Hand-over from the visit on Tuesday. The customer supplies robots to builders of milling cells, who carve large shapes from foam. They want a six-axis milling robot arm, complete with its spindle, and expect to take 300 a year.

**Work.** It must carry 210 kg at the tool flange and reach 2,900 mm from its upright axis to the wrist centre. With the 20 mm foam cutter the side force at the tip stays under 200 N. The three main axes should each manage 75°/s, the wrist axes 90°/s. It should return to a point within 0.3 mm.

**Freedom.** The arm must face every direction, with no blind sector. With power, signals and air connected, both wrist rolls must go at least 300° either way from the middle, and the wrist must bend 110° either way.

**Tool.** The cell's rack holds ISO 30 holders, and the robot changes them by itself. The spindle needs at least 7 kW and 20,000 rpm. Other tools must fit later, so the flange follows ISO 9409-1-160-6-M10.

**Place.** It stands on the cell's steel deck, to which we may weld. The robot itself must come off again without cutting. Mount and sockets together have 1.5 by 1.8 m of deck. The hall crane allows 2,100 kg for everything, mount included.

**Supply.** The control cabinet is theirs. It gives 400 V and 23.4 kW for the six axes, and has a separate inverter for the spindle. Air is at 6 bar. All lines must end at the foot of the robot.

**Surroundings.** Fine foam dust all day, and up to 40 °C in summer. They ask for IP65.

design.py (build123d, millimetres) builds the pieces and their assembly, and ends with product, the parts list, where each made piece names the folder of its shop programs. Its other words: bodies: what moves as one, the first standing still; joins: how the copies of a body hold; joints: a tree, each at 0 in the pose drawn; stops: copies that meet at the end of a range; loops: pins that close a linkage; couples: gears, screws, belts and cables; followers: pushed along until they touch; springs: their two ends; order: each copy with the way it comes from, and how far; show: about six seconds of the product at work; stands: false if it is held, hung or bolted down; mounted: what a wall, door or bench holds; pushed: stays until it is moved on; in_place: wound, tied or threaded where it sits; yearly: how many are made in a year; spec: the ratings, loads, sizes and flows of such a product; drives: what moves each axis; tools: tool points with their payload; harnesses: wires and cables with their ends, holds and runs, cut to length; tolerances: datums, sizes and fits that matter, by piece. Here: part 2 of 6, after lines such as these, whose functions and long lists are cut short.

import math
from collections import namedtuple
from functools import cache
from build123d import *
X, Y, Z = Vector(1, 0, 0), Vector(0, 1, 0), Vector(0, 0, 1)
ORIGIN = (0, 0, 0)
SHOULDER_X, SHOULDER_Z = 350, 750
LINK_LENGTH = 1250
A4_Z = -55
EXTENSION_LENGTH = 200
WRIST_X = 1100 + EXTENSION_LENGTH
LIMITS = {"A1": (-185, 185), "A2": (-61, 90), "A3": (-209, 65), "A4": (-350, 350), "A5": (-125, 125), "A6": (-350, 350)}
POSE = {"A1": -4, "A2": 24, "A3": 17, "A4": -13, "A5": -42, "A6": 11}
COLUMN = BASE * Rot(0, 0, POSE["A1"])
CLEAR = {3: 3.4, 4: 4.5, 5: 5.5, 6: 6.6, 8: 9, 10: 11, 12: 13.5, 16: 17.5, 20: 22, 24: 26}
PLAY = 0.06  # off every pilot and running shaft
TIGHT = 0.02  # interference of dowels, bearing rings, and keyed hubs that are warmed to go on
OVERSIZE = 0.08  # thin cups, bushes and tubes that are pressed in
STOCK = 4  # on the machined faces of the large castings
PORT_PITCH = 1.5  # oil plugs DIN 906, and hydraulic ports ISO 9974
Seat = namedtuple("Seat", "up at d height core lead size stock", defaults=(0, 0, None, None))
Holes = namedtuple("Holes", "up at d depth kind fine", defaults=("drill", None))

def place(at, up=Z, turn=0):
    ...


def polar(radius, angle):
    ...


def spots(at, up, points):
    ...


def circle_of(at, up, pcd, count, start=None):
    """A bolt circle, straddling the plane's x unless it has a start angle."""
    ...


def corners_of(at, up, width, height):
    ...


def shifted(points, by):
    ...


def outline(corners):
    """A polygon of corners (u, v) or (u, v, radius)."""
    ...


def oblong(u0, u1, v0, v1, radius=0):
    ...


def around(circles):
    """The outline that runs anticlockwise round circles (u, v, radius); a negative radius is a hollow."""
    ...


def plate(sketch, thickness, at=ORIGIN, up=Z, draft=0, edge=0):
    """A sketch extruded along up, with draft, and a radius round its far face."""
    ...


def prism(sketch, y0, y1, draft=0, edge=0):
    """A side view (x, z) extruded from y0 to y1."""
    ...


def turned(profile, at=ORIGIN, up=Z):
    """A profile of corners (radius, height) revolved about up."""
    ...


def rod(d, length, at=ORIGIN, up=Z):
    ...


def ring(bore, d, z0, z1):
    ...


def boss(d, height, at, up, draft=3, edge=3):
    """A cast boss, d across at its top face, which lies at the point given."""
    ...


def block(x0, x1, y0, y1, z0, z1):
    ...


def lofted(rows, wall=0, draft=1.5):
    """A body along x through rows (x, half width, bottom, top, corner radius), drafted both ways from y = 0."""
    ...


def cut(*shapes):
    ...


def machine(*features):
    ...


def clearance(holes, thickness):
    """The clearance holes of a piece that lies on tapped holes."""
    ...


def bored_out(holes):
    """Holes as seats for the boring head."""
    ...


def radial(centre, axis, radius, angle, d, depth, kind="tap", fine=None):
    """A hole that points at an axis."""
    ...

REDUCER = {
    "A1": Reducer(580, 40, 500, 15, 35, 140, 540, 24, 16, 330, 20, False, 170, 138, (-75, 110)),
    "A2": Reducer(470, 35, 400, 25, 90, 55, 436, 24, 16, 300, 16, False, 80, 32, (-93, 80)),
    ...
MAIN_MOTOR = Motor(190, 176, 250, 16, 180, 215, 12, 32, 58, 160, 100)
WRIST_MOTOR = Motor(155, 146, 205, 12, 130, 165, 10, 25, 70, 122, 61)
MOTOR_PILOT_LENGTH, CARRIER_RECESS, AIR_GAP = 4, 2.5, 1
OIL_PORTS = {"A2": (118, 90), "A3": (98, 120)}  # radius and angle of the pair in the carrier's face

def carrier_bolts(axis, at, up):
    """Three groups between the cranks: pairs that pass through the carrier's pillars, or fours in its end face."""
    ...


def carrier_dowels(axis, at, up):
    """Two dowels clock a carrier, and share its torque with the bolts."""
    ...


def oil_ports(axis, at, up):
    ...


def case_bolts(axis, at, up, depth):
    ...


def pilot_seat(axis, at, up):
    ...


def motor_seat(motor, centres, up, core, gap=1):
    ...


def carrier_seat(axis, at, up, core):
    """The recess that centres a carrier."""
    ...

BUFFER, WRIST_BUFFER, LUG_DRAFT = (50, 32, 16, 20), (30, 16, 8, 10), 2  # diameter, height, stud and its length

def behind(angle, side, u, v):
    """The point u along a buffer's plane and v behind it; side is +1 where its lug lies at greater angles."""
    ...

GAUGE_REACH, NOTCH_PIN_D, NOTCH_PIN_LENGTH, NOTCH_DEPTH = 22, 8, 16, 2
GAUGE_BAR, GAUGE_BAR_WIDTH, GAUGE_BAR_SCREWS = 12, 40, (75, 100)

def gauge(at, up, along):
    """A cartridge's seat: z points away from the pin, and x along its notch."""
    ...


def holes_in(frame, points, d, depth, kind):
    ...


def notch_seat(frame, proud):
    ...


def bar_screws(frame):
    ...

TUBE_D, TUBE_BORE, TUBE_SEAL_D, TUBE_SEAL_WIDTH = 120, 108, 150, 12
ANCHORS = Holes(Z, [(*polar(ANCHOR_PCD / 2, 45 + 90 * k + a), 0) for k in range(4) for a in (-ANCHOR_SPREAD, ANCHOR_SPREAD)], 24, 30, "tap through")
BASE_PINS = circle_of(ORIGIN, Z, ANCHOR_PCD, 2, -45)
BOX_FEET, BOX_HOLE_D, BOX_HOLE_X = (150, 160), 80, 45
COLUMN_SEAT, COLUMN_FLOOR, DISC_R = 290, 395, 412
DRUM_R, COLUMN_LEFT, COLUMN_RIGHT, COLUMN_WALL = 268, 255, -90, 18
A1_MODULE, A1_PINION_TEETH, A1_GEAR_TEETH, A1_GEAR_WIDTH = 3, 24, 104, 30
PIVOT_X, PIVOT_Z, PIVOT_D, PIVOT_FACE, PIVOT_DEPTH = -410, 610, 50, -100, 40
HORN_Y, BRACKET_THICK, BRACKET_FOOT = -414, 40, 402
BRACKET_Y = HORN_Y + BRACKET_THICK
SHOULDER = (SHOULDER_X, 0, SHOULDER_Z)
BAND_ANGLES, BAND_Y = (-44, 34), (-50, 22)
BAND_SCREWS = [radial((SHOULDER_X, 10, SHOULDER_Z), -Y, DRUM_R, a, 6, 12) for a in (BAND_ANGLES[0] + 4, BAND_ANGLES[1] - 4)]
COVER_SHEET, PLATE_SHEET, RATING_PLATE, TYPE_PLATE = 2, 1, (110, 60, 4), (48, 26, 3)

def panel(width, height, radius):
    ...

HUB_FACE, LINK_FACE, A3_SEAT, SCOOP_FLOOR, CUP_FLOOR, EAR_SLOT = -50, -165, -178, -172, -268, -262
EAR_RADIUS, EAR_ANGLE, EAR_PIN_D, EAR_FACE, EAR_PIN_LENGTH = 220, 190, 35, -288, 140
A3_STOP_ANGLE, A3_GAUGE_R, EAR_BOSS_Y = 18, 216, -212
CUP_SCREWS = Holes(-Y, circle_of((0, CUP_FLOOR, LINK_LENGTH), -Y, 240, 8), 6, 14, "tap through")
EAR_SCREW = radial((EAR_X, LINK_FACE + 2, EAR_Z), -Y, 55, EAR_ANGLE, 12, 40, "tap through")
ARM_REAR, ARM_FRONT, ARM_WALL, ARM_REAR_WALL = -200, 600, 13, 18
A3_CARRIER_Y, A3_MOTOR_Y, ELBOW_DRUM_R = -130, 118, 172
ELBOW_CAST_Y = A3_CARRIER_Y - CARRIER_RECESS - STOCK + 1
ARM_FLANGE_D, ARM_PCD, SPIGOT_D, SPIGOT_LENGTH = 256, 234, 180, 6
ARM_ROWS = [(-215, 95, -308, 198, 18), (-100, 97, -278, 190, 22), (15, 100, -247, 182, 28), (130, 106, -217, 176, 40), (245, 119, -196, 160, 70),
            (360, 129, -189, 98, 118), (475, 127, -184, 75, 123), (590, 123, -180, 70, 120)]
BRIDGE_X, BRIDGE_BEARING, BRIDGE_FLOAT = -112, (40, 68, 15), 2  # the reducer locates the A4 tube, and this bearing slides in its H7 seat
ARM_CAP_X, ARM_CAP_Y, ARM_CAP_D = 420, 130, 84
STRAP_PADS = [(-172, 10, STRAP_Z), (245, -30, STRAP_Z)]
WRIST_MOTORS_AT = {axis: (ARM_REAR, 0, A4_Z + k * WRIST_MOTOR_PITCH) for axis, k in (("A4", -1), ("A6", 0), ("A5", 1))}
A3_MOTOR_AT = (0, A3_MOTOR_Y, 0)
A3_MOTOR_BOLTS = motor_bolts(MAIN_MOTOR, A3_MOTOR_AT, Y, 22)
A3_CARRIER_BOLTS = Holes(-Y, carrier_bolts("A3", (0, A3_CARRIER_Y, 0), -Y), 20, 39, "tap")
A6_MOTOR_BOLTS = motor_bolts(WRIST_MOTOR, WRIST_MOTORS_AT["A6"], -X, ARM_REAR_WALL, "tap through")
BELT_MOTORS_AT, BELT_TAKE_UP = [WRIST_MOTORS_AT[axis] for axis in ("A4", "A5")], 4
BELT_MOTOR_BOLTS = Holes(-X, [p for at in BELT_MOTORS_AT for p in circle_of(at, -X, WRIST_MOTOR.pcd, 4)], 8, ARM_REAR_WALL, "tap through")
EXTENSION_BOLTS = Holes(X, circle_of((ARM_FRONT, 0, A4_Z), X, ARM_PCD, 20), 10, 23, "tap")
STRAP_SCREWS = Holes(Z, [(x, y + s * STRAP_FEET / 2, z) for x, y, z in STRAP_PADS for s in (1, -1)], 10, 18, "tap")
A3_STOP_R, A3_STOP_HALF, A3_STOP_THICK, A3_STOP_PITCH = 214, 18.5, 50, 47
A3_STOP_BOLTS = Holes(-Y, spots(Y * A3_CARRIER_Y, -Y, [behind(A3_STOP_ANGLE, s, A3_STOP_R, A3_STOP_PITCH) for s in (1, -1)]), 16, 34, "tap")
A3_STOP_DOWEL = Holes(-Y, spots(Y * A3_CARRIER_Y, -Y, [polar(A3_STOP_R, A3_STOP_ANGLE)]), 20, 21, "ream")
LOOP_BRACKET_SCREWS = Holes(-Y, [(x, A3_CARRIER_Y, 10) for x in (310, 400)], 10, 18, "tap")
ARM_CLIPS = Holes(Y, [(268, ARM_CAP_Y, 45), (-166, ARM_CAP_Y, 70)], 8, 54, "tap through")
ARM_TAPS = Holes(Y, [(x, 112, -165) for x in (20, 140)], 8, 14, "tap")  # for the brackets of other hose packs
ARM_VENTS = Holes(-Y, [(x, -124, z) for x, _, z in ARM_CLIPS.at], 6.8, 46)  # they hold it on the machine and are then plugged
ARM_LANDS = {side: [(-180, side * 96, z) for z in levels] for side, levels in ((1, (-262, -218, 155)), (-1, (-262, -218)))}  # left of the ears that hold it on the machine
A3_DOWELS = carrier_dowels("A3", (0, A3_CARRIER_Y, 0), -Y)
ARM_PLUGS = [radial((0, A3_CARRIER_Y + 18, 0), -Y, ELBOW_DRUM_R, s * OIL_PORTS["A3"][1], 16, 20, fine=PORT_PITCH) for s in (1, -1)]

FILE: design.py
ARM_OIL_WAYS = [Holes(-Y, oil_ports("A3", (0, A3_CARRIER_Y, 0), -Y), 14, 27), *[Holes(p.up, p.at, 10, ELBOW_DRUM_R - OIL_PORTS["A3"][0]) for p in ARM_PLUGS]]
ARM_CUTS = [
    Seat(-Y, A3_STOP_BOLTS.at + A3_STOP_DOWEL.at, 76, STOCK),
    A3_STOP_BOLTS,
    bored_out(A3_STOP_DOWEL),
    Seat(-Y, LOOP_BRACKET_SCREWS.at, 40, STOCK),
    LOOP_BRACKET_SCREWS,
    Seat(-Y, [(0, A3_CARRIER_Y - CARRIER_RECESS, 0)], 2 * ELBOW_DRUM_R + 4, STOCK - 1, 70),
    carrier_seat("A3", (0, A3_CARRIER_Y, 0), -Y, 70),
    bored_out(A3_DOWELS),
    A3_CARRIER_BOLTS,
    Seat(Y, [A3_MOTOR_AT], 24, STOCK, 150, size=(MAIN_MOTOR.square + 24,) * 2),
    motor_seat(MAIN_MOTOR, [A3_MOTOR_AT], Y, 150),
    A3_MOTOR_BOLTS,
    Seat(Y, [(ARM_CAP_X, ARM_CAP_Y, A4_Z)], ARM_CAP_D + 28, 3, 70),
    Seat(Y, [(ARM_CAP_X, ARM_CAP_Y - 10, A4_Z)], ARM_CAP_D, 10, 70, 1),
    Seat(-X, [WRIST_MOTORS_AT["A6"]], 20, STOCK, size=(204, 520)),
    motor_seat(WRIST_MOTOR, [WRIST_MOTORS_AT["A6"]], -X, 112),
    # The two belt motors slide 4 mm in their seats to take the belts, and 1.5 mm each way on their screws to tension them
    motor_seat(WRIST_MOTOR, BELT_MOTORS_AT, -X, 112)._replace(lead=0, size=(WRIST_MOTOR.pilot, WRIST_MOTOR.pilot + 2 * BELT_TAKE_UP)),
    A6_MOTOR_BOLTS,
    BELT_MOTOR_BOLTS,
    Seat(-X, [(BRIDGE_X + BRIDGE_BEARING[2] + BRIDGE_FLOAT, 0, A4_Z)], BRIDGE_BEARING[1], BRIDGE_BEARING[2] + BRIDGE_FLOAT, 54),
    Seat(X, [(ARM_FRONT, 0, A4_Z)], ARM_FLANGE_D + 8, STOCK + 1, 160),
    Seat(X, [(ARM_FRONT - SPIGOT_LENGTH - 1, 0, A4_Z)], SPIGOT_D, SPIGOT_LENGTH + 1, 160, 1),
    EXTENSION_BOLTS,
    *[Seat(side, [(x, y - side.Y, z + 10)], 20, 63, size=(70, 20)) for x, y, z in STRAP_PADS for side in (Y, -Y)],
]
ARM_JIG = [ARM_CLIPS, ARM_TAPS, STRAP_SCREWS, *ARM_PLUGS, *ARM_OIL_WAYS]


def both_ways(sketch, right, left, draft=1.5, edge=0):
    """A side view drafted to both sides of the parting at y = 0."""
    return [prism(sketch, 0, right, draft, edge), prism(sketch, 0, left, draft, edge)]


def stop_pad(radius):
    return around([(x, z, radius) for x, _, z in A3_STOP_BOLTS.at])


@cache
def arm_outside():
    with BuildPart() as arm:
        add(lofted(ARM_ROWS))
        add(block(ARM_REAR - STOCK, 700, -200, 200, -400, 400), mode=Mode.INTERSECT)
        add(turned([(0, -70), (118, -70), (ARM_FLANGE_D / 2, -32, 20), (ARM_FLANGE_D / 2, 3), (0, 6)], (ARM_FRONT, 0, A4_Z), X))
        add(boss(2 * ELBOW_DRUM_R - 6, -ELBOW_CAST_Y, Y * ELBOW_CAST_Y, -Y, 1))
        half = MAIN_MOTOR.square / 2 + 9
        add(prism(oblong(-half, half, -half, half, 26), 80, A3_MOTOR_Y + STOCK, 4))
        add(boss(ARM_CAP_D + 18, 25, (ARM_CAP_X, ARM_CAP_Y + 3, A4_Z), Y, 10))
        add(prism(stop_pad(30), 0, A3_CARRIER_Y - STOCK, 2))
        add([boss(32, 45, at, -Y, 10) for at in shifted(LOOP_BRACKET_SCREWS.at, -Y * STOCK)])
        add([boss(26, 40, at, Y, 4, 1) for at in ARM_CLIPS.at] + [boss(22, 16, at, Y, 15, 2) for at in ARM_TAPS.at])
        add([boss(22, 6, at, side * Y, 10, 0.5) for side, places in ARM_LANDS.items() for at in places])
        for x, y, z in STRAP_PADS:
            add(both_ways(oblong(x - 22, x + 22, z - 80, z + 5, 6), y - 60, y + 60, edge=3))
    return arm.part


@cache
def arm_core():
    with BuildPart() as core:
        add(lofted(ARM_ROWS, ARM_WALL))
        add(block(ARM_REAR + ARM_REAR_WALL, ARM_FRONT - 34, -200, 200, -400, 400), mode=Mode.INTERSECT)
        cut(block(BRIDGE_X, BRIDGE_X + 22, -150, 150, A4_Z - 48, A4_Z + 48))
        add(rod(60, 22, (BRIDGE_X, 0, A4_Z), X))
        cut(boss(216, 40, (0, A3_CARRIER_Y + 56, 0), Y, 20), prism(oblong(-98, 98, -98, 98, 22), A3_MOTOR_Y - 34, A3_MOTOR_Y))
        cut(*[boss(24, 20, at, Y, 15) for at in shifted(LOOP_BRACKET_SCREWS.at, Y * 28)], prism(stop_pad(22), A3_CARRIER_Y, A3_CARRIER_Y + 44, 5, 5))
        add(turned([(0, -50), (84, -50), (84, 50), (0, 53)], (ARM_FRONT, 0, A4_Z), X))
        add([turned([(0, -25), (59, -25), (59, 40), (0, 42)], at, -X) for at in WRIST_MOTORS_AT.values()])
        add([boss(154, 90, (0, A3_MOTOR_Y + 35, 0), Y, 1.5), boss(74, 100, (0, A3_CARRIER_Y - 35, 0), -Y, 1.5), boss(74, 70, (ARM_CAP_X, ARM_CAP_Y + 30, A4_Z), Y, 1.5)])
    return core.part


@cache
def make_forearm():
    with BuildPart() as arm:
        add(arm_outside())
        cut(arm_core())
        machine(ARM_VENTS, *ARM_CUTS, *ARM_JIG)
    return arm.part


A3_GAUGE_SCREWS = Holes(-Y, spots(Y * (A3_CARRIER_Y - A3_STOP_THICK), -Y, [behind(A3_STOP_ANGLE, s, A3_GAUGE_R - GAUGE_BAR / 2, 20) for s in (1, -1)]), 6, 12, "tap")
STOP_BLOCK_HOLES = [clearance(A3_STOP_BOLTS, A3_STOP_THICK), A3_GAUGE_SCREWS,
                    A3_STOP_DOWEL._replace(at=shifted(A3_STOP_DOWEL.at, -Y * A3_STOP_THICK), depth=A3_STOP_THICK + 2)]


def stop_block_blank():
    side = [(247, A3_STOP_HALF, 3), (196, A3_STOP_HALF, 3)]
    corners = [(250, 0, 200), *side, (196, 0, 100), *[(r, -a, edge) for r, a, edge in side[::-1]]]
    return outline([(*polar(r, A3_STOP_ANGLE + a), edge) for r, a, edge in corners])


def make_stop_block():
    with BuildPart() as stop:
        add(prism(stop_block_blank(), A3_CARRIER_Y, A3_CARRIER_Y - A3_STOP_THICK))
        machine(*STOP_BLOCK_HOLES)
    return stop.part


# The extension and the wrist housing stand on their rear faces, z forward.
EXTENSION_FLANGE, HOUSING_D, HOUSING_PCD, HOUSING_FLANGE, HOUSING_LENGTH, HOUSING_FLOOR = 15, 242, 226, 95, 115, 20
HOUSING_X = ARM_FRONT + EXTENSION_LENGTH
EXTENSION_SKIN = [(ARM_FLANGE_D / 2, EXTENSION_FLANGE), (108, EXTENSION_FLANGE), (108, 58, 60), (HOUSING_D / 2, 112, 250), (HOUSING_D / 2, EXTENSION_LENGTH)]
EXTENSION_ROOM = [(84, EXTENSION_LENGTH - 26, 4), (107, EXTENSION_LENGTH - 32, 8), (107, 114, 150), (94, 58, 40), (94, 32, 15), (78, 16, 6)]
EXTENSION_HOLES = Holes(-Z, circle_of(ORIGIN, Z, ARM_PCD, 20), CLEAR[10], EXTENSION_FLANGE)
HOUSING_BOLTS = Holes(Z, circle_of((0, 0, EXTENSION_LENGTH), Z, HOUSING_PCD, 20), 8, 18, "tap")
HOUSING_HOLES = Holes(-Z, circle_of(ORIGIN, Z, HOUSING_PCD, 20), CLEAR[8], HOUSING_FLANGE)
A4_CARRIER_BOLTS = Holes(Z, carrier_bolts("A4", (0, 0, HOUSING_LENGTH), Z), CLEAR[10], HOUSING_FLOOR)
A4_DOWELS = carrier_dowels("A4", (0, 0, HOUSING_LENGTH), Z)
A4_GAUGE_ANGLE = -18
A4_GAUGE = Rot(0, 0, A4_GAUGE_ANGLE) * gauge((HOUSING_D / 2 - 2 + GAUGE_BAR, 0, HOUSING_LENGTH + REDUCER["A4"].front - REDUCER["A4"].thick / 2), X, -Z)
A4_GAUGE_SCREWS = bar_screws(A4_GAUGE)
HOUSING_FLAT = Seat(A4_GAUGE_SCREWS.up, [tuple((A4_GAUGE * Pos(80, 0, -GAUGE_BAR)).position)], 20, 2, size=(66, 86))
SPIGOT = [((SPIGOT_D - PLAY) / 2 - 1, -SPIGOT_LENGTH), ((SPIGOT_D - PLAY) / 2, 1 - SPIGOT_LENGTH), ((SPIGOT_D - PLAY) / 2, 0)]
EXTENSION_SOCKET = [(SPIGOT_D / 2 + 1, EXTENSION_LENGTH), (SPIGOT_D / 2, EXTENSION_LENGTH - 1), (SPIGOT_D / 2, EXTENSION_LENGTH - SPIGOT_LENGTH - 1), (84, EXTENSION_LENGTH - SPIGOT_LENGTH - 1)]
HOUSING_NOSE = [(HOUSING_D / 2, HOUSING_FLANGE), (104, HOUSING_FLANGE), (104, HOUSING_LENGTH - 1), (103, HOUSING_LENGTH)]
HOUSING_SEAM = (HOUSING_D - 2, 40, 42)
HOUSING_ROOM = [(30, HOUSING_LENGTH), (30, HOUSING_LENGTH - HOUSING_FLOOR), (82, HOUSING_LENGTH - HOUSING_FLOOR), (82, -SPIGOT_LENGTH)]


@cache
def make_arm_extension():
    with BuildPart() as extension:
        add(turned([(78, -SPIGOT_LENGTH), *SPIGOT, (ARM_FLANGE_D / 2, 0), *EXTENSION_SKIN, *EXTENSION_SOCKET, *EXTENSION_ROOM]))
        machine(EXTENSION_HOLES, HOUSING_BOLTS)
    return extension.part


@cache
def make_wrist_housing():
    with BuildPart() as housing:
        add(turned([*SPIGOT, (HOUSING_D / 2, 0), *HOUSING_NOSE, *HOUSING_ROOM]))
        cut(turned(ring(HOUSING_SEAM[0], HOUSING_D, *HOUSING_SEAM[1:])))
        machine(HOUSING_HOLES, A4_CARRIER_BOLTS, A4_DOWELS, HOUSING_FLAT, A4_GAUGE_SCREWS)
    return housing.part

# ---- Wrist fork and head, about the wrist centre
FORK_REAR = HOUSING_X + HOUSING_LENGTH + REDUCER["A4"].front - WRIST_X
FORK_R, FORK_GAP, FORK_HALF, HEAD_HALF, HEAD_FRONT = 110, 94, 125, 90, 150
A5_SEAT = HEAD_HALF + REDUCER["A5"].back
A5_APEX, A6_APEX = -275, -200  # the mitre pairs in the fork's root
BELT_FLOOR, BELT_RIM, BELT_ROOM_R, BELT_CASE_R, COVER_HEIGHT, COVER_WALL = -108, -150, 48, 63, 22, 6
SLEEVE_D, SLEEVE_FEET = 65, (40, 68)
SLEEVES_AT = [(x, BELT_FLOOR, 0) for x in (A5_APEX, A6_APEX, 0)]
FORK_ROWS = [(-335, 102, -104, 104, 99), (-268, 105, -104, 104, 92), (-201, 113, -104, 104, 72), (-134, 120, -104, 104, 45), (-67, 121, -105, 105, 24), (0, 121, -106, 106, 16)]
THROAT_CORNER, THROAT_SLOPE = Vector(-150, 24), Vector(polar(1, LIMITS["A5"][1]))  # its slopes lie along the head at the ends of travel
THROAT_HALF = [(150, 138, 10), (*tuple(THROAT_CORNER + THROAT_SLOPE * 139)[:2], 10), (THROAT_CORNER.X, THROAT_CORNER.Y, 30)]
THROAT = [*THROAT_HALF, *[(x, -z, r) for x, z, r in THROAT_HALF[::-1]]]
THROAT_NORMAL = Vector(THROAT_SLOPE.Y, -THROAT_SLOPE.X)
A5_BUFFERS = [Holes(Vector(THROAT_NORMAL.X, 0, s * THROAT_NORMAL.Y), [(at.X, 0, s * at.Y)], WRIST_BUFFER[2], WRIST_BUFFER[3] + 1, "tap")
              for at in [THROAT_CORNER + THROAT_SLOPE * 40 + THROAT_NORMAL * 0.25] for s in (1, -1)]
A4_CASE_BOLTS = case_bolts("A4", (FORK_REAR, 0, 0), -X, 17)
A5_CASE_BOLTS = case_bolts("A5", (0, A5_SEAT, 0), Y, 17)
SLEEVE_SCREWS = Holes(-Y, [p for at in SLEEVES_AT for p in corners_of(at, -Y, *SLEEVE_FEET)], 5, 14, "tap")
COVER_SCREWS = Holes(-Y, spots((0, BELT_RIM, 0), -Y, [(55.5, 0), *[(x, s * 55.5) for s in (1, -1) for x in (0, A5_APEX / 2, A5_APEX)], (A5_APEX - 55.5, 0)]), 5, 11, "tap")
ROLLER_SCREWS = Holes(-Y, [(x, BELT_FLOOR, 0) for x in (-123, -80)], 10, -BELT_FLOOR - FORK_GAP, "tap through")
A5_GAUGE_SLANT = 45
A5_GAUGE = Pos(-104, HEAD_HALF - 1, 0) * Rot(0, 0, A5_GAUGE_SLANT) * gauge(Y * GAUGE_REACH, Y, X)  # slants through the cheek toward the head's rim
A5_GAUGE_HOLE = holes_in(A5_GAUGE, [ORIGIN], 12, 22, "tap through")
A5_GAUGE_WELL = Seat(A5_GAUGE_HOLE.up, A5_GAUGE_HOLE.at, 27, 32)
GAUGE_SHEET, GAUGE_RECESS = 2, Seat(Y, [(-134, 117, 0)], 40, 5, size=(52, 86))
A5_PLATE_SCREWS = Holes(Y, circle_of(GAUGE_RECESS.at[0], Y, 58, 2), 4, 8, "tap")
A4_NOTCH = place(X * (HOUSING_X - WRIST_X), X) * A4_GAUGE
A4_NOTCH_SEAT = notch_seat(place(X * FORK_REAR, -X).inverse() * A4_NOTCH, 4)  # the reducer is ordered with this hole in the rim of its case
FORK_PLUG = Holes(Z, [(-260, 0, 104)], 16, 17, "tap through", PORT_PITCH)
SMALL_NEEDLE, LARGE_NEEDLE = (15, 21, 12), (25, 32, 16)  # drawn cups HK1512 and HK2516
PILOT_X, PILOT_BOSS_D, PILOT_STOCK = A6_APEX + 10, 32, 3
PILOT_FACE = Seat(-X, [(PILOT_X, 0, 0)], PILOT_BOSS_D + 6, PILOT_STOCK)  # the seat of the foremost thrust bearing
PILOT_BEARING = Holes(-X, PILOT_FACE.at, SMALL_NEEDLE[1], SMALL_NEEDLE[2] + 2, "ream")  # carries the A6 shaft beyond its gear
FORK_CUTS = [
    Seat(Y, [(0, A5_SEAT, 0)], 2 * FORK_R + 4, 3, 158),
    pilot_seat("A5", (0, A5_SEAT, 0), Y),
    A5_CASE_BOLTS,
    GAUGE_RECESS,
    A5_GAUGE_WELL,
    Seat(-Y, [(A5_APEX / 2, BELT_RIM, 0)], 2 * BELT_CASE_R + 8, 3, 84, size=(2 * BELT_CASE_R + 8 - A5_APEX, 2 * BELT_CASE_R + 8)),
    Seat(-Y, [(A5_APEX / 2, BELT_FLOOR, 0)], 2 * BELT_ROOM_R, BELT_FLOOR - BELT_RIM, size=(2 * BELT_ROOM_R - A5_APEX, 2 * BELT_ROOM_R), stock=3),
    *[Seat(-Y, shifted([at], Y * depth), SLEEVE_D, depth, 54, 1.5) for at, depth in zip(SLEEVES_AT, (42, 66, 16))],
    SLEEVE_SCREWS._replace(at=SLEEVE_SCREWS.at[:8]),
    SLEEVE_SCREWS._replace(at=SLEEVE_SCREWS.at[8:], kind="tap through"),
    ROLLER_SCREWS,
    COVER_SCREWS,
    Seat(-X, [(FORK_REAR, 0, 0)], 220, 5, 158),
    pilot_seat("A4", (FORK_REAR, 0, 0), -X),
    A4_CASE_BOLTS,
    PILOT_FACE,
    PILOT_BEARING,
]
FORK_JIG = [FORK_PLUG, A5_GAUGE_HOLE, A5_PLATE_SCREWS, *A5_BUFFERS]


def belt_case(radius):
    return around([(A5_APEX, 0, radius), (0, 0, radius)])


@cache
def fork_outside():
    with BuildPart() as fork:
        add(lofted(FORK_ROWS))
        add(turned([(0, -10), (106, -2.5), (106, 20, 3), (98, 28), (0, 28)], (FORK_REAR, 0, 0), X))
        add(turned([(0, -FORK_HALF), (FORK_R - 2, -FORK_HALF, 8), (FORK_R + 1, 0), (FORK_R - 2, FORK_HALF, 3), (0, FORK_HALF)], ORIGIN, Y))
        add(prism(belt_case(BELT_CASE_R + 3), -50, BELT_RIM - 3, 1.5))
        cut(prism(belt_case(BELT_ROOM_R - 2), BELT_RIM - 4, BELT_FLOOR - 3, 2, 3))
    return fork.part


@cache
def fork_core():
    with BuildPart() as core:
        add(turned([(0, FORK_REAR - 53), (82.5, FORK_REAR - 50), (82.5, -312), (89, -300, 10), (89, -202, 15), (42, -163, 10), (0, -163)], ORIGIN, X))
        cut(prism(outline([(x - 24, z) for x, z, _ in THROAT[1:2]] + [(-157, 0)] + [(x - 24, z) for x, z, _ in THROAT[4:]] + [THROAT[0][:2]]), -100, 100))
        cut(prism(oblong(-314, -150, -46, 46, 8), -120, -68), boss(PILOT_BOSS_D, 35 + PILOT_STOCK, X * (PILOT_X - PILOT_STOCK), -X))
        add([rod(58, 90, Vector(at) - Y * 12, Y) for at in SLEEVES_AT])
        add(both_ways(outline(THROAT), -FORK_GAP, FORK_GAP, 1, 6))
        add(boss(163, 55, (0, FORK_HALF + 20, 0), Y, 1))
    return core.part


@cache
def make_wrist_fork():
    with BuildPart() as fork:
        add(fork_outside())
        cut(fork_core())
        machine(*FORK_CUTS, *FORK_JIG)
    return fork.part


COVER_GRIP, COVER_GASKET, COVER_GAP = 16, 1, 0.8
BELT_COVER_CUTS = [
    Seat(Y, [(A5_APEX / 2, BELT_RIM, 0)], 2 * BELT_CASE_R + 8, 2, 84, size=(2 * BELT_CASE_R + 8 - A5_APEX, 2 * BELT_CASE_R + 8)),
    Holes(-Y, shifted(COVER_SCREWS.at, -Y * COVER_HEIGHT), CLEAR[5], COVER_HEIGHT),
    Seat(-Y, shifted(COVER_SCREWS.at, -Y * COVER_GRIP), 10, COVER_HEIGHT - COVER_GRIP),
]


def belt_cover_outside():
    return prism(belt_case(BELT_CASE_R + 0.5), BELT_RIM + 2, BELT_RIM - COVER_HEIGHT, 2, 2)


def belt_cover_core():
    return prism(belt_case(BELT_ROOM_R), BELT_RIM + 2, BELT_RIM - COVER_HEIGHT + COVER_WALL, 2, 5)


@cache
def make_belt_cover():
    with BuildPart() as cover:
        add(belt_cover_outside())
        cut(belt_cover_core())
        machine(*BELT_COVER_CUTS)
    return cover.part


def cover_gasket_blank():
    return flat(belt_case(BELT_CASE_R) - belt_case(BELT_ROOM_R), (CLEAR[5], [(x, z) for x, _, z in COVER_SCREWS.at]))


def make_cover_gasket():
    with BuildPart() as gasket:
        extrude(cover_gasket_blank(), COVER_GASKET, dir=Z)
    return gasket.part


HEAD_BEARING, WEB_BEARING, HEAD_WEB = (65, 100, 18), (15, 32, 9), (46, 60)
HEAD_BEARING_SEAT = HEAD_BEARING[1] - 0.07  # still tight when the aluminium is warm; the head is heated to take the ring
# A circlip DIN 472 for 32, in a boss on the web, takes the thrust of the A6 input gear
WEB_CIRCLIP, WEB_GROOVE, WEB_BOSS_D, WEB_BOSS_HEIGHT = (29.1, 33.7, 1.2), 1.3, 48, 5  # the tapered ring is drawn at its mean width
WEB_BOSS_X = HEAD_WEB[1] + WEB_BOSS_HEIGHT
# Fork and head are two oil rooms, closed toward the belts by lip seals, O-rings and end caps
HEAD_SEAL, CROSS_SEAL, SLEEVE_SEAL, SMALL_SEAL, LARGE_SEAL = (65, 90, 10), (15, 26, 7), (25, 42, 7), (15, 21, 3), (25, 32, 4)
HEAD_SEAL_Y = HEAD_BEARING[2] + 1 - HEAD_HALF
A5_CARRIER_BOLTS = Holes(Y, carrier_bolts("A5", (0, HEAD_HALF, 0), Y), 12, 23, "tap")
A5_DOWELS = carrier_dowels("A5", (0, HEAD_HALF, 0), Y)
A6_CASE_BOLTS = case_bolts("A6", (HEAD_FRONT, 0, 0), X, 17)
HEAD_PLUG = Holes(Z, [(88, 0, 84)], 16, 18, "tap through", PORT_PITCH)
HEAD_RIB = (-106, -60, -15, 15, 13)  # carries the notch of A5
HEAD_PAD = (131, 92, 0)
HEAD_JIG = [HEAD_PLUG, notch_seat(A5_GAUGE, 4)]
HEAD_CUTS = [
    Seat(Y, [(0, HEAD_HALF, 0)], 194, 3),
    Holes(Y, [(0, HEAD_HALF, 0)], 20, 34),
    Seat(Y, [(0, HEAD_HALF - CROSS_SEAL[2], 0)], CROSS_SEAL[1], CROSS_SEAL[2], lead=0.5),
    A5_CARRIER_BOLTS,
    A5_DOWELS,
    Seat(-Y, [(0, -HEAD_HALF, 0)], 194, 3, 78),
    Seat(-Y, [(0, HEAD_BEARING[2] - HEAD_HALF, 0)], HEAD_BEARING_SEAT, HEAD_BEARING[2], 78, 1),
    Seat(-Y, [(0, HEAD_SEAL_Y + HEAD_SEAL[2], 0)], HEAD_SEAL[1], HEAD_SEAL[2] + 1, 78, 1),
    Seat(X, [(HEAD_FRONT, 0, 0)], 190, 5, 128),
    pilot_seat("A6", (HEAD_FRONT, 0, 0), X),
    Holes(X, [(HEAD_WEB[1], 0, 0)], 25, HEAD_WEB[1] - HEAD_WEB[0]),
    Holes(X, circle_of(X * HEAD_WEB[1], X, 90, 2, 90), 10, HEAD_WEB[1] - HEAD_WEB[0]),  # let the oil through the web
    Seat(X, [(HEAD_WEB[1] - WEB_BEARING[2], 0, 0)], WEB_BEARING[1] - TIGHT, WEB_BEARING[2] + WEB_BOSS_HEIGHT),
    A6_CASE_BOLTS,
]


@cache
def head_outside():
    with BuildPart() as head:
        add(turned([(0, -HEAD_HALF - 3), (92, -HEAD_HALF - 3, 8), (96, 0), (92, HEAD_HALF + 3, 8), (0, HEAD_HALF + 3)], ORIGIN, Y))
        add(turned([(0, 0), (84, 0), (84, 100, 30), (91, 120, 20), (91, HEAD_FRONT + 2.5), (0, HEAD_FRONT + 9)], ORIGIN, X))
        add(prism(oblong(*HEAD_RIB), 0, HEAD_HALF - 2, 2, 9))
        add(plate(panel(TYPE_PLATE[1] + 6, TYPE_PLATE[0] + 6, 5), 16, Vector(HEAD_PAD) - Y * 16, Y, 4))
    return head.part


@cache
def head_core():
    with BuildPart() as core:
        add(turned([(0, -125), (40, -125), (41, -58), (80, -58, 8), (80, 58, 8), (0, 58)], ORIGIN, Y))
        cut(block(HEAD_WEB[0], 100, -70, 70, -100, 100))
        web_boss = [(0, WEB_BOSS_X), (WEB_BOSS_D / 2, WEB_BOSS_X, 2), (WEB_BOSS_D / 2 + 2, HEAD_WEB[1], 4)]
        add(turned([*web_boss, (67.5, HEAD_WEB[1], 12), (67.5, HEAD_FRONT + 60), (0, HEAD_FRONT + 62)], ORIGIN, X))
    return core.part


@cache
def make_wrist_head():
    with BuildPart() as head:
        add(head_outside())
        cut(head_core())
        machine(*HEAD_CUTS, *HEAD_JIG)
        cut(rod(WEB_CIRCLIP[1], WEB_GROOVE, X * HEAD_WEB[1], X))
    return head.part


# ---- Mounting plate on its frame
PLATE_X, PLATE_HALF, PLATE_THICK = (-585, 665), 800, 30
FRAME_TUBE, FRAME_WALL, FRAME_INSET = 70, 5, 15
FRAME_X = (PLATE_X[0] + FRAME_INSET + FRAME_TUBE / 2, PLATE_X[1] - FRAME_INSET - FRAME_TUBE / 2)
FRAME_Y = [s * y for y in (PLATE_HALF - FRAME_INSET - FRAME_TUBE / 2, 200) for s in (1, -1)]
FRAME_LONG, FRAME_SHORT = 2 * (PLATE_HALF - FRAME_INSET), FRAME_X[1] - FRAME_X[0] - FRAME_TUBE
PLATE_PINS = Holes(Z, BASE_PINS, 20, PLATE_THICK, "ream")


def flat(sketch, *holes):
    """A flat blank with round holes (diameter, centres)."""
    with BuildSketch() as blank:
        add(sketch)
        for d, centres in holes:
            with Locations(*[tuple(c)[:2] for c in centres]):
                Circle(d / 2, mode=Mode.SUBTRACT)
    return blank.sketch.face()


def disc(d):
    return Face(Wire.make_circle(d / 2))


def plate_blank():
    return oblong(*PLATE_X, -PLATE_HALF, PLATE_HALF, 10)


def make_mounting_plate():
    with BuildPart() as mounting:
        extrude(plate_blank(), -PLATE_THICK)
        machine(ANCHORS, PLATE_PINS)
    return mounting.part


@cache
def make_frame_tube(length):
    with BuildPart() as tube:
        with BuildSketch():
            RectangleRounded(FRAME_TUBE, FRAME_TUBE, 2 * FRAME_WALL)
            RectangleRounded(FRAME_TUBE - 2 * FRAME_WALL, FRAME_TUBE - 2 * FRAME_WALL, FRAME_WALL, mode=Mode.SUBTRACT)
        extrude(amount=length)
    return tube.part


# ---- Connector boxes and resolver board
BOX_HALF, BOX_HEIGHT, BOX_WALL, BOX_FLOOR, LID_SHEET = 108, 140, 6, 10, 3
BOX_REAR = 3 - BOX_HALF
GASKET_THICK, GASKET_FITTED = 2, 1.6
LID_SCREWS = Holes(Z, corners_of((0, 0, BOX_HEIGHT), Z, 194, 194), 5, 13, "tap")
BOARD_SIZE, BOARD_THICK, BOARD_HOLES, BOARD_X, BOARD_POST = (96, 140), 1.6, (84, 128), -46, 10
BOARD_POSTS = Holes(Z, corners_of((BOARD_X, 0, BOX_FLOOR), Z, *BOARD_HOLES), 3, BOX_FLOOR, "tap through")
SOCKET_WINDOW, SOCKET_Z = (110, 36), 92
SOCKET_SCREWS = Holes(-X, corners_of((BOX_REAR, 0, SOCKET_Z), -X, 130, 32), 4, 8, "tap through")
TOOL_SOCKETS = Holes(-X, [(BOX_REAR, y, 42) for y in (60, 20)], 20, 10, "tap through", 1.5)
AIR_SOCKET = Holes(-X, [(BOX_REAR, -30, 42)], 16, 10, "tap through", 1.5)
EARTH_SCREW = Holes(-X, [(BOX_REAR, -64, 42)], 8, 10, "tap through")
DATA_SOCKET = Holes(-X, [(BOX_REAR, 0, 110)], 20, 10, "tap through", 1.5)
BOX_CUTS = [
    Seat(-Z, [ORIGIN], 20, 2, size=(2 * BOX_HALF + 10,) * 2),
    Seat(-Z, [(BOX_HOLE_X, 0, BOX_FLOOR + 1)], BOX_HOLE_D, BOX_FLOOR + 1),
    Holes(-Z, corners_of(ORIGIN, Z, *BOX_FEET), CLEAR[6], BOX_FLOOR),
    Seat(Z, [(0, 0, BOX_HEIGHT)], 20, 2, 160, size=(2 * BOX_HALF + 16,) * 2),
    LID_SCREWS,
    Seat(-X, [(BOX_REAR, 0, 75)], 20, 6, size=(160, 105)),
]
BOX_PORTS = {"motor": [Seat(-X, [(BOX_REAR + 10, 0, SOCKET_Z)], 20, 10, size=SOCKET_WINDOW), SOCKET_SCREWS],
             "data": [BOARD_POSTS._replace(up=-Z, at=shifted(BOARD_POSTS.at, -Z * BOX_FLOOR))]}
BOX_SOCKETS = {"motor": [TOOL_SOCKETS, AIR_SOCKET, EARTH_SCREW], "data": [DATA_SOCKET]}


@cache
def box_outside():
    half = BOX_HALF + 2
    return plate(oblong(-half, half, -half, half, 14), BOX_HEIGHT + 4, (0, 0, BOX_HEIGHT + 2), -Z, 1.5)


@cache
def box_room():
    half, notch = BOX_HALF + 2 - BOX_WALL, 86
    rear = half - 4
    return outline([(half, -notch, 5), (half, notch, 5), (notch, notch, 8), (notch, half, 5), (-notch, half, 5), (-notch, notch, 8), (-rear, notch, 5),
                    (-rear, -notch, 5), (-notch, -notch, 8), (-notch, -half, 5), (notch, -half, 5), (notch, -notch, 8)])


def box_core():
    room = box_room()
    with BuildPart() as core:
        add(plate(room, BOX_HEIGHT + 2 - BOX_FLOOR, (0, 0, BOX_HEIGHT + 2), -Z, 1.5))
        add(plate(room, 40, (0, 0, BOX_HEIGHT + 2), Z, 1))
    return core.part


def make_box(kind):
    with BuildPart() as box:
        add(box_outside())
        cut(box_core())
        machine(*BOX_CUTS, *BOX_PORTS[kind], *BOX_SOCKETS[kind])
    return box.part


def lid_blank():
    half = BOX_HALF + 2
    return flat(oblong(-half, half, -half, half, 14), (CLEAR[5], LID_SCREWS.at))


@cache
def make_lid_gasket():
    with BuildPart() as gasket:
        extrude(lid_blank() - Rot(180, 0, 0) * box_room(), GASKET_THICK, dir=Z)
    return gasket.part


def make_box_lid():
    with BuildPart() as lid:
        extrude(lid_blank(), LID_SHEET)
    return lid.part


def make_resolver_board():
    with BuildPart() as board:
        with BuildSketch():
            Rectangle(*BOARD_SIZE)
            with GridLocations(*BOARD_HOLES, 2, 2):
                Circle(1.6, mode=Mode.SUBTRACT)
        extrude(amount=BOARD_THICK)
    return board.part


# ---- Turned pieces: an outer and an inner line (radius, height), both rising
def stepped(*steps, edge=0.5, inside=False):
    """The line through steps (diameter, from, to), chamfered at both ends."""
    line = [(d / 2, z) for d, *ends in steps for z in ends]
    (r0, z0), (r1, z1), lean = line[0], line[-1], edge if inside else -edge
    return [(r0 + lean, z0), (r0, z0 + edge), *line[1:-1], (r1, z1 - edge), (r1 + lean, z1)]


def bored(*steps, edge=0.5):
    return stepped(*steps, edge=edge, inside=True)


def lathe_blank(lines):
    outer, inner = lines
    return turned([*outer, *(inner[::-1] or [(0, outer[-1][1]), (0, outer[0][1])])])


# ---- Drive lines
Key = namedtuple("Key", "width height seat length")
MAIN_KEY, MOTOR_KEY, SMALL_KEY, LONG_KEY = Key(10, 8, 5, 36), Key(8, 7, 4, 52), Key(5, 5, 3, 18), Key(5, 5, 3, 40)  # DIN 6885-1
TUBE_KEY, WIDE_KEY = Key(8, 5, 3.1, 18), Key(12, 6, 3.9, 20)  # DIN 6885-3, on the hollow shafts
SHALLOW_KEY = WIDE_KEY._replace(seat=3)  # where the A4 tube is bored out; its pulley has the keyway of DIN 6885-1
KEY_SETBACK, LEAD_IN = 1.5, (0.5, 1)
CABLE_TUBE = (stepped((TUBE_D + OVERSIZE, 122, COLUMN_FLOOR - 12), edge=1), bored((TUBE_BORE, 122, COLUMN_FLOOR - 12), edge=2))
COUPLING = (stepped((50, 0, 90), edge=1), bored((MAIN_MOTOR.shaft, 0, 90)))
COUPLING_SCREWS = [radial((0, 0, z), Z, 25, 180, 8, 11, "tap through") for z in (22, 68)]
PINION = (stepped((A1_MODULE * (A1_PINION_TEETH + 2), 0, A1_GEAR_WIDTH)), bored((MAIN_MOTOR.shaft - TIGHT, 0, A1_GEAR_WIDTH)))
GEAR_BACKLASH = 0.15
A3_SHAFT_Y = (A3_SEAT + 30, A3_MOTOR_Y - MAIN_MOTOR.shaft_length - 2)
MITRE_MODULE, MITRE_TEETH, MITRE_FACE, MITRE_FRONT, MITRE_SHOULDER, MITRE_BACK = 2.5, 24, 12, 24, 34, 44
PULLEY_TEETH, PULLEY_D, PULLEY_WIDTH, PULLEY_HUB, BELT_WIDTH, BELT_THICK = 40, 62.5, 20, 20, 15, 1.7
SLEEVE_BEARING, SLEEVE_FLANGE, SLEEVE_FLATS = (25, 47, 12), 6, 72  # both rings are tight, so the bearing has the clearance C4
SLEEVE_END = SLEEVE_FLANGE - BELT_FLOOR
SLEEVE_SEAL_Z, SLEEVE_RING, SLEEVE_RING_Z, SLEEVE_GROOVE = SLEEVE_END - SLEEVE_BEARING[2] - SLEEVE_SEAL[2] - 1, (61, 2.5), 100, 3.3
SLEEVE = (stepped((SLEEVE_D - 0.02, MITRE_BACK, -BELT_FLOOR), (92, -BELT_FLOOR, SLEEVE_END), edge=1.5),
          bored((SLEEVE_BEARING[1] - TIGHT, MITRE_BACK, MITRE_BACK + 12), (38, MITRE_BACK + 12, SLEEVE_SEAL_Z), (SLEEVE_SEAL[1], SLEEVE_SEAL_Z, SLEEVE_END - 12),
                (SLEEVE_BEARING[1] - TIGHT, SLEEVE_END - 12, SLEEVE_END)))
SLEEVE_HOLES = Holes(Z, corners_of((0, 0, SLEEVE_END), Z, *SLEEVE_FEET), CLEAR[5], SLEEVE_FLANGE)
SLEEVE_CUTS = [Seat(Z, [(s * (SLEEVE_FLATS / 2 + 12), 0, -BELT_FLOOR - 1) for s in (1, -1)], 20, SLEEVE_FLANGE + 1, size=(24, 84)), SLEEVE_HOLES]
CHEEK_BELTS = {"A6": 121, "A5": 143}  # from the wrist's middle plane to the pulley
REAR_BELTS = {"A5": -176, "A4": -152}
PULLEY_SEAT, NEEDLE_SEAT, END_CAP = 30, 16, (0, SMALL_NEEDLE[1], 6)
CROSS_TUBE = {axis: (stepped((25, MITRE_FRONT, SLEEVE_END), (32, SLEEVE_END, z), (PULLEY_SEAT, z, z + PULLEY_WIDTH), edge=1),
                     bored((16, MITRE_FRONT, z + PULLEY_WIDTH - NEEDLE_SEAT), (SMALL_NEEDLE[1], z + PULLEY_WIDTH - NEEDLE_SEAT, z + PULLEY_WIDTH))) for axis, z in CHEEK_BELTS.items()}
# A reducer's input has a seat with a floor for its shaft: the side of its mouth, its depth, its key, and the length of its keyway
INPUT_SEATS = {"A2": (Z, 52, MAIN_KEY, 52), "A3": (Z, 45, MAIN_KEY, 45), "A4": (Z, 55, WIDE_KEY, 32), "A5": (-Z, 30, SMALL_KEY, 30), "A6": (-Z, 45, LONG_KEY, 45)}
# keys: (key, setback) at the rear and the front end; seats: (diameter, depth) of the bore at each end; groove: for a retaining ring, and its setback
Shaft = namedtuple("Shaft", "d bore start end keys seats groove", defaults=((None, None), None))
CIRCLIP, SNAP_RING = (14.3, 18.5, 1), (24, 27, 1.2)  # DIN 471 for 15, and SW 25
SHAFTS = {
    "A3 shaft": Shaft(32, 0, *A3_SHAFT_Y, [(MAIN_KEY, KEY_SETBACK)] * 2),
    "A4 tube": Shaft(40, 28, REAR_BELTS["A4"], WRIST_X + FORK_REAR - REDUCER["A4"].front + INPUT_SEATS["A4"][1], [(SHALLOW_KEY, 18), (WIDE_KEY, 25)],
                     ((LARGE_NEEDLE[1], PULLEY_WIDTH), (LARGE_NEEDLE[1], LARGE_NEEDLE[2] + LARGE_SEAL[2]))),
    "A5 tube": Shaft(25, 17, REAR_BELTS["A5"], WRIST_X + A5_APEX - MITRE_FRONT + NEEDLE_SEAT, [(TUBE_KEY, KEY_SETBACK), (TUBE_KEY, NEEDLE_SEAT + KEY_SETBACK)],
                     (None, (SMALL_NEEDLE[1], NEEDLE_SEAT)), (SNAP_RING, NEEDLE_SEAT + MITRE_BACK - MITRE_FRONT)),
    "A6 shaft": Shaft(15, 0, ARM_REAR - LONG_KEY.length, WRIST_X + A6_APEX + 22, [(LONG_KEY, KEY_SETBACK), (SMALL_KEY, MITRE_FRONT + 23)], groove=(CIRCLIP, MITRE_BACK + 22)),
    "A5 cross shaft": Shaft(15, 0, -CHEEK_BELTS["A5"] - PULLEY_WIDTH, A5_SEAT, [(SMALL_KEY, KEY_SETBACK)] * 2),
    "A6 input shaft": Shaft(15, 0, MITRE_FRONT, HEAD_FRONT + 19, [(SMALL_KEY, KEY_SETBACK), (LONG_KEY, KEY_SETBACK)], groove=(CIRCLIP, HEAD_FRONT + 18 - HEAD_WEB[1])),
}
# A sealed needle bearing near the middle of each tube, greased for life, ties the three shafts together against whirling.
# It slides in from the rear along a relieved bore, and is pressed onto the floor of its seat at this depth
Steady = namedtuple("Steady", "bearing depth")
STEADIES, STEADY_RELIEF = {"A4 tube": Steady(LARGE_NEEDLE, 540), "A5 tube": Steady((15, 21, 16), 535)}, 0.2
# A liner then backs the A5 tube under its taper bush and rear bearing, and is the floor of its keyseat
LINER_D, LINER_LENGTH = STEADIES["A5 tube"].bearing[1] + STEADY_RELIEF - PLAY, REAR_BELTS["A4"] - REAR_BELTS["A5"] + LARGE_NEEDLE[2]
LINER = (stepped((LINER_D, 0, LINER_LENGTH)), bored((SHAFTS["A5 tube"].bore, 0, LINER_LENGTH)))
# Three thrust bearings in the fork's oil locate the A5 tube and the A6 shaft, one behind the other, between the A4 tube and the pilot boss
THRUSTS, END_PLAY = {"gear": (35, 52, 9), "shaft": (15, 28, 4)}, 0.05
GEAR_SPACERS = {"long": (16, 20, WRIST_X + A6_APEX - MITRE_BACK - CIRCLIP[2] - SHAFTS["A5 tube"].end - THRUSTS["shaft"][2]), "short": (16, 20, HEAD_WEB[1] - WEB_BEARING[2] - MITRE_BACK),
                "front": (16, 20, PILOT_X - A6_APEX + MITRE_FRONT - THRUSTS["shaft"][2] - END_PLAY)}
ROLLER_D, ROLLER_THROW, ROLLER_GRIP = 60, 12, {"A6": 21, "A5": 41}


def key_shape(key, d, z0, z1):
    """A round-ended key on the +x side of a shaft along z."""
    r = key.width / 2
    return plate(around([(0, z0 + r, r), (0, z1 - r, r)]), key.height, (d / 2 - key.seat, 0, 0), X)


def shaft_keyseats(name):
    """Each keyseat's key, shaft diameter and start."""
    s = SHAFTS[name]
    (rear, start), (front, setback) = s.keys
    return [(rear, s.d, start), (front, s.d, shaft_length(name) - setback - front.length)]


def cross_keyseats(axis):
    return [(TUBE_KEY, 25, MITRE_FRONT + KEY_SETBACK), (TUBE_KEY, PULLEY_SEAT, CHEEK_BELTS[axis] + PULLEY_WIDTH - KEY_SETBACK - TUBE_KEY.length)]


def keyseats(seats):
    return [key_shape(key, d, z, z + key.length) for key, d, z in seats]


def keyway_top(key, d):
    return d / 2 - key.seat + key.height + 0.3


def keyway(key, d, z0, z1):
    return block(0, keyway_top(key, d), -key.width / 2, key.width / 2, z0, z1)


def keys_on(frame, seats):
    return [frame * Pos(d / 2 - key.seat, 0, z) for key, d, z in seats]


def hub_bore(d, z0, z1):
    """A bore with a lead-in at each end."""
    return lathe_blank((bored((d, z0, z1)), []))


def led_in(d, length, lead=LEAD_IN):
    """The line of a ground bar with a lead-in at each end."""
    drop, run = lead
    return [(d / 2 - drop, 0), (d / 2, run), (d / 2, length - run), (d / 2 - drop, length)]


def ring_groove(name):
    """Root diameter and ends of the groove of a shaft's retaining ring."""
    (root, _, thick), setback = SHAFTS[name].groove
    return root, shaft_length(name) - setback - thick - 0.1, shaft_length(name) - setback


def shaft_length(name):
    return SHAFTS[name].end - SHAFTS[name].start


def steady_bores(name):
    """Diameter and ends of the relieved way to a tube's steady bearing, and of its seat."""
    (_, d, width), depth = STEADIES[name]
    rear_seat = SHAFTS[name].seats[0]
    return (d + STEADY_RELIEF, rear_seat[1] if rear_seat else 0, depth - width), (d, depth - width, depth)


@cache
def make_key(key):
    with BuildPart() as part:
        add(key_shape(key, 2 * key.seat, 0, key.length))
    return part.part


def make_shaft(name):
    s, length = SHAFTS[name], shaft_length(name)
    with BuildPart() as shaft:
        add(lathe_blank((led_in(s.d, length), [(s.bore / 2, 0), (s.bore / 2, length)])))
        cut(*keyseats(shaft_keyseats(name)))
        for seat, at, inward in zip(s.seats, (ORIGIN, Z * length), (Z, -Z)):
            if seat:
                d, depth = seat
                cut(turned([(0, 0), (d / 2, 0), (d / 2, depth), (d / 2 - 0.25, depth), (0, depth + 0.3 * (d - 0.5))], at, inward))
        if name in STEADIES:
            cut(*[turned(ring(0, *bore)) for bore in steady_bores(name)])
        if s.groove:
            root, z0, z1 = ring_groove(name)
            cut(turned(ring(root, s.d, z0, z1)))
    return shaft.part


def make_tube_liner():
    with BuildPart() as liner:
        add(lathe_blank(LINER))
        cut(*keyseats(shaft_keyseats("A5 tube")[:1]))
    return liner.part


@cache
def make_cross_tube(axis):
    with BuildPart() as tube:
        add(lathe_blank(CROSS_TUBE[axis]))
        cut(*keyseats(cross_keyseats(axis)))
    return tube.part


@cache
def make_bearing_sleeve():
    with BuildPart() as sleeve:
        add(lathe_blank(SLEEVE))
        cut(turned(ring(SLEEVE_RING[0], SLEEVE_D, SLEEVE_RING_Z - SLEEVE_GROOVE / 2, SLEEVE_RING_Z + SLEEVE_GROOVE / 2)))
        machine(*SLEEVE_CUTS)
    return sleeve.part


def make_turned(lines, *features):
    with BuildPart() as part:
        add(lathe_blank(lines))
        if features:
            machine(*features)
    return part.part


def make_guide_tube():
    with BuildPart() as tube:
        add(make_tube(GUIDE_BORE, GUIDE_CLAMP.bore, GUIDE_LENGTH))
        machine(*GUIDE_HOLES)
    return tube.part


def make_coupling():
    with BuildPart() as coupling:
        add(lathe_blank(COUPLING))
        cut(keyway(MAIN_KEY, MAIN_MOTOR.shaft, 0, COUPLING[0][-1][1]))
        machine(*COUPLING_SCREWS)
    return coupling.part


def spur_outline(module, teeth):
    """Involute teeth of 20 degrees, one of them on +x."""
    pitch_r = module * teeth / 2
    base, root, tip = pitch_r * math.cos(math.radians(20)), pitch_r - 1.25 * module, pitch_r + module

    def roll(r):
        return math.tan(math.acos(base / r)) - math.acos(base / r)

    def flank(r, middle, side):
        half = (math.pi * module / 2 - GEAR_BACKLASH) / (2 * pitch_r) + roll(pitch_r) - roll(max(r, base))
        return Vector(polar(r, middle + side * math.degrees(half)))

    low, edges = max(base, root), []
    for k in range(teeth):
        middle = 360 * k / teeth
        for side in (-1, 1):
            edges.append(Edge.make_three_point_arc(*[flank(r, middle, side) for r in (low, (low + tip) / 2, tip)]))
            if low > root:
                edges.append(Edge.make_line(flank(root, middle, side), flank(low, middle, side)))
        edges += [Edge.make_line(flank(tip, middle, -1), flank(tip, middle, 1)), Edge.make_line(flank(root, middle, 1), flank(root, middle + 360 / teeth, -1))]
    return Face(Wire(edges))


def make_pinion():
    with BuildPart() as pinion:
        add(lathe_blank(PINION))
        extrude(spur_outline(A1_MODULE, A1_PINION_TEETH), A1_GEAR_WIDTH, dir=Z, mode=Mode.INTERSECT)
        cut(keyway(MAIN_KEY, MAIN_MOTOR.shaft, 0, A1_GEAR_WIDTH))
    return pinion.part

# ---- Covers
CUP_COVER_D, CUP_COVER_SHEET, BAND_SHEET, BAND_R = 260, 4, 2, DRUM_R + 0.1
A5_CAP_BORE, A5_CAP_Y = round(0.97 * REDUCER["A5"].pilot) - 0.2, A5_SEAT + REDUCER["A5"].thick  # still tight on the steel case at 80 C
A5_CAP = ([(86, 0), (86, 16), (80, 22), (68, 22), (64, 31), (46, 31), (46, 32)], [(A5_CAP_BORE / 2 + 0.5, 0), (A5_CAP_BORE / 2, 0.5), (A5_CAP_BORE / 2, 15.5), (75, 19), (63, 19), (63, 26), (0, 26), (0, 32)])
CAP_JACKS = Holes(Z, circle_of(Z * 31, Z, 112, 3), 4, 5, "tap through")  # screws close the threads by which it is jacked off


def cup_cover_blank():
    return flat(disc(CUP_COVER_D), (CLEAR[6], [(x, z - LINK_LENGTH) for x, _, z in CUP_SCREWS.at]))


def make_cup_cover():
    with BuildPart() as cover:
        extrude(cup_cover_blank(), CUP_COVER_SHEET)
    return cover.part


def make_shoulder_band():
    with BuildPart() as band:
        add(turned(ring(2 * BAND_R, 2 * (BAND_R + BAND_SHEET), *BAND_Y), SHOULDER, Y))
        sector = outline([(SHOULDER_X + u, SHOULDER_Z + v) for u, v in ((0, 0), *[polar(500, a) for a in BAND_ANGLES])])
        add(prism(sector, *BAND_Y), mode=Mode.INTERSECT)
        machine(*[clearance(h, 3)._replace(depth=4) for h in BAND_SCREWS])
    return band.part


# ---- Counterbalance, about its pivot with x toward the rod end
# Oil stands on the rod side, against 2 l of nitrogen charged to 125 bar: 140 bar with the link arm upright and 190 to 200 bar with it level,
# a pull of 26 to 37 kN. A full stroke at full speed reaches 245 bar, and 270 bar at 45 C; the vessels are rated 330 bar, and a burst disc guards them.
BALANCER_Y = (BRACKET_Y + PIVOT_FACE) / 2
EAR_NOW = Vector(SHOULDER_X - PIVOT_X, SHOULDER_Z - PIVOT_Z) + Vector(polar(EAR_RADIUS, EAR_ANGLE - POSE["A2"]))
BALANCER = COLUMN * Pos(PIVOT_X, BALANCER_Y, PIVOT_Z) * Rot(0, -math.degrees(math.atan2(EAR_NOW.Y, EAR_NOW.X)), 0)
BARREL_D, BARREL_BORE, BARREL_X, BARREL_LENGTH, BARREL_SEAT = 75, 60, 41, 330, 9
ROD_D, ROD_LENGTH, PISTON_LENGTH, ROD_END_LENGTH = 35, 390, 44, 73
BLOCK_HALF, BLOCK_WIDTH, GLAND_THICK, TIE_SQUARE = 50, 100, 50, 70
GLAND_HALF, GLAND_TOP, BARREL_SPIGOT = 50, 130, 72
GLAND_X = BARREL_X + BARREL_LENGTH - BARREL_SEAT
PISTON_X = EAR_NOW.length - ROD_END_LENGTH - ROD_LENGTH - PISTON_LENGTH
ACCUMULATOR_Z, OIL_WAY_X = 102, GLAND_X + 19
ROD_SEAL, PIVOT_BUSH = (ROD_D, 45, 20), (PIVOT_D, PIVOT_D + 5, 40)
GLAND_LIP_X = GLAND_X + GLAND_THICK - 5  # the oil presses the rod guide against this lip
SEAL_LEAD = (2.3, 4)  # 30 degrees, ISO 5597
BARREL_END = [(BARREL_SPIGOT - PLAY, 0, 3), (BARREL_SPIGOT - 3, 3, 6), (BARREL_SPIGOT - PLAY, 6, BARREL_SEAT + 1)]
BARREL = (stepped(*BARREL_END, (BARREL_D, BARREL_SEAT + 1, BARREL_LENGTH - BARREL_SEAT - 1), *[(d, BARREL_LENGTH - z1, BARREL_LENGTH - z0) for d, z0, z1 in BARREL_END[::-1]]),
          led_in(BARREL_BORE, BARREL_LENGTH, (-SEAL_LEAD[0], SEAL_LEAD[1])))
PISTON_FLOOR, SCREW_SEAL = 22, (20.7, 28, 1.5)
PISTON = (stepped((BARREL_BORE - 0.4, 0, PISTON_LENGTH)), bored((32, 0, PISTON_FLOOR), (20.5, PISTON_FLOOR, PISTON_LENGTH)))
# Root diameter, start and width: the seal runs between two guide rings of 10 x 1.5 strip, which keep the piston off the bore
SEAL_GROOVE, RING_GROOVES = (50, 19, 6), [(57, 4, 10), (57, 30, 10)]
SPACER_LENGTH = (PIVOT_FACE - BRACKET_Y - BLOCK_WIDTH) / 2 - 0.2
PIVOT_SPACER = (stepped((PIVOT_D + 12, 0, SPACER_LENGTH)), bored((PIVOT_D + 0.2, 0, SPACER_LENGTH)))
PIVOT_PIN_LENGTH = PIVOT_FACE + PIVOT_DEPTH - HORN_Y
# The ear pin is a push fit; a set screw in its groove holds it, and a puller draws it by the thread in its end
EAR_PIN, EAR_GROOVE = (stepped((EAR_PIN_D - 0.03, 0, EAR_PIN_LENGTH), edge=1.5), []), (31, EAR_SCREW.at[0][1] - EAR_FACE - 6.5, 13)
PULLER_THREAD = Holes(-Z, [ORIGIN], 12, 20, "tap")
EAR_SPACER = (stepped((45, 0, 9)), bored((EAR_PIN_D + 0.2, 0, 9)))
PIVOT_PIN = (led_in(PIVOT_D, PIVOT_PIN_LENGTH), [])
TIE_HOLES = Holes(X, corners_of((BLOCK_HALF, 0, 0), X, TIE_SQUARE, TIE_SQUARE), 12, 22, "tap")
HOOD_POSTS = Holes(-X, corners_of((-BLOCK_HALF, 0, 0), -X, TIE_SQUARE, TIE_SQUARE), 8, 14, "tap")
BREATHER_PORT = Holes(-Z, [(BARREL_X - 6, 0, -BLOCK_HALF)], 10, 8, "tap", 1)
BREATHER = [BREATHER_PORT, Holes(-Z, BREATHER_PORT.at, 6, 30), Holes(X, [(BARREL_X, 0, -24)], 4, 6)]  # for the air behind the piston
BLOCK_CUTS = [
    Seat(Y, [(0, -BLOCK_WIDTH / 2 - 1, 0)], PIVOT_BUSH[1], BLOCK_WIDTH + 1, lead=0.5),
    Seat(X, [(BARREL_X, 0, 0)], BARREL_SPIGOT, BARREL_SEAT, lead=1),
    TIE_HOLES,
    HOOD_POSTS,
]
# Every port seals on a milled spot face: two accumulators, pressure gauge, filling coupling and burst disc
SPOT_D, SPOT_DEPTH = 28, 1.5
ACCUMULATOR_PORTS = Holes(-X, [(GLAND_X + SPOT_DEPTH, 0, s * ACCUMULATOR_Z) for s in (1, -1)], 18, 13, "tap", PORT_PITCH)
GLAND_PORTS = [Holes(up, shifted([at], up * -SPOT_DEPTH), 16, 12, "tap", PORT_PITCH)
               for up, at in ((-Y, (OIL_WAY_X + 4, -GLAND_HALF, ACCUMULATOR_Z - 32)), (Z, (OIL_WAY_X, 0, GLAND_TOP)), (-Z, (OIL_WAY_X, 0, -GLAND_TOP)))]
GLAND_CUTS = [
    Seat(-X, [(GLAND_X + BARREL_SEAT, 0, 0)], BARREL_SPIGOT, BARREL_SEAT, lead=1),
    Seat(-X, [(GLAND_LIP_X, 0, 0)], ROD_SEAL[1], GLAND_LIP_X - GLAND_X - BARREL_SEAT, lead=0.5),
    *[Seat(port.up, port.at, SPOT_D, SPOT_DEPTH) for port in (ACCUMULATOR_PORTS, *GLAND_PORTS)],
    Seat(X, [(GLAND_LIP_X - 1, 0, 0)], ROD_D + 0.5, GLAND_X + GLAND_THICK - GLAND_LIP_X + 1),
]
GLAND_TIES = Holes(X, shifted(TIE_HOLES.at, X * (GLAND_X + GLAND_THICK - BLOCK_HALF)), CLEAR[12], GLAND_THICK)
OIL_WAYS = [Holes(port.up, port.at, d, depth) for port, d, depth in zip(GLAND_PORTS, (11, 11, 11), (GLAND_HALF + 8, GLAND_TOP - 21, GLAND_TOP - 21))]
HOOD_FRONT_SCREWS = Holes(-X, corners_of(X * GLAND_X, -X, TIE_SQUARE, 2 * ACCUMULATOR_Z), 6, 12, "tap")
GLAND_JIG = [ACCUMULATOR_PORTS, *GLAND_PORTS, *OIL_WAYS, Holes(-X, ACCUMULATOR_PORTS.at, 12, 23.5), GLAND_TIES, HOOD_FRONT_SCREWS]
# The hood is round over both accumulators. Behind the pivot its underside steps up, to clear the column's rear wall
HOOD_HALF, HOOD_TOP, HOOD_R, HOOD_SHEET, HOOD_END, HOOD_HOLE = 102, 168, 88, 1.5, 3, PIVOT_D + 14
HOOD_X, HOOD_STEP, HOOD_END_BEND, HOOD_RIM = (-150, GLAND_X - HOOD_END - 0.5), (-6, -74), 3, 3
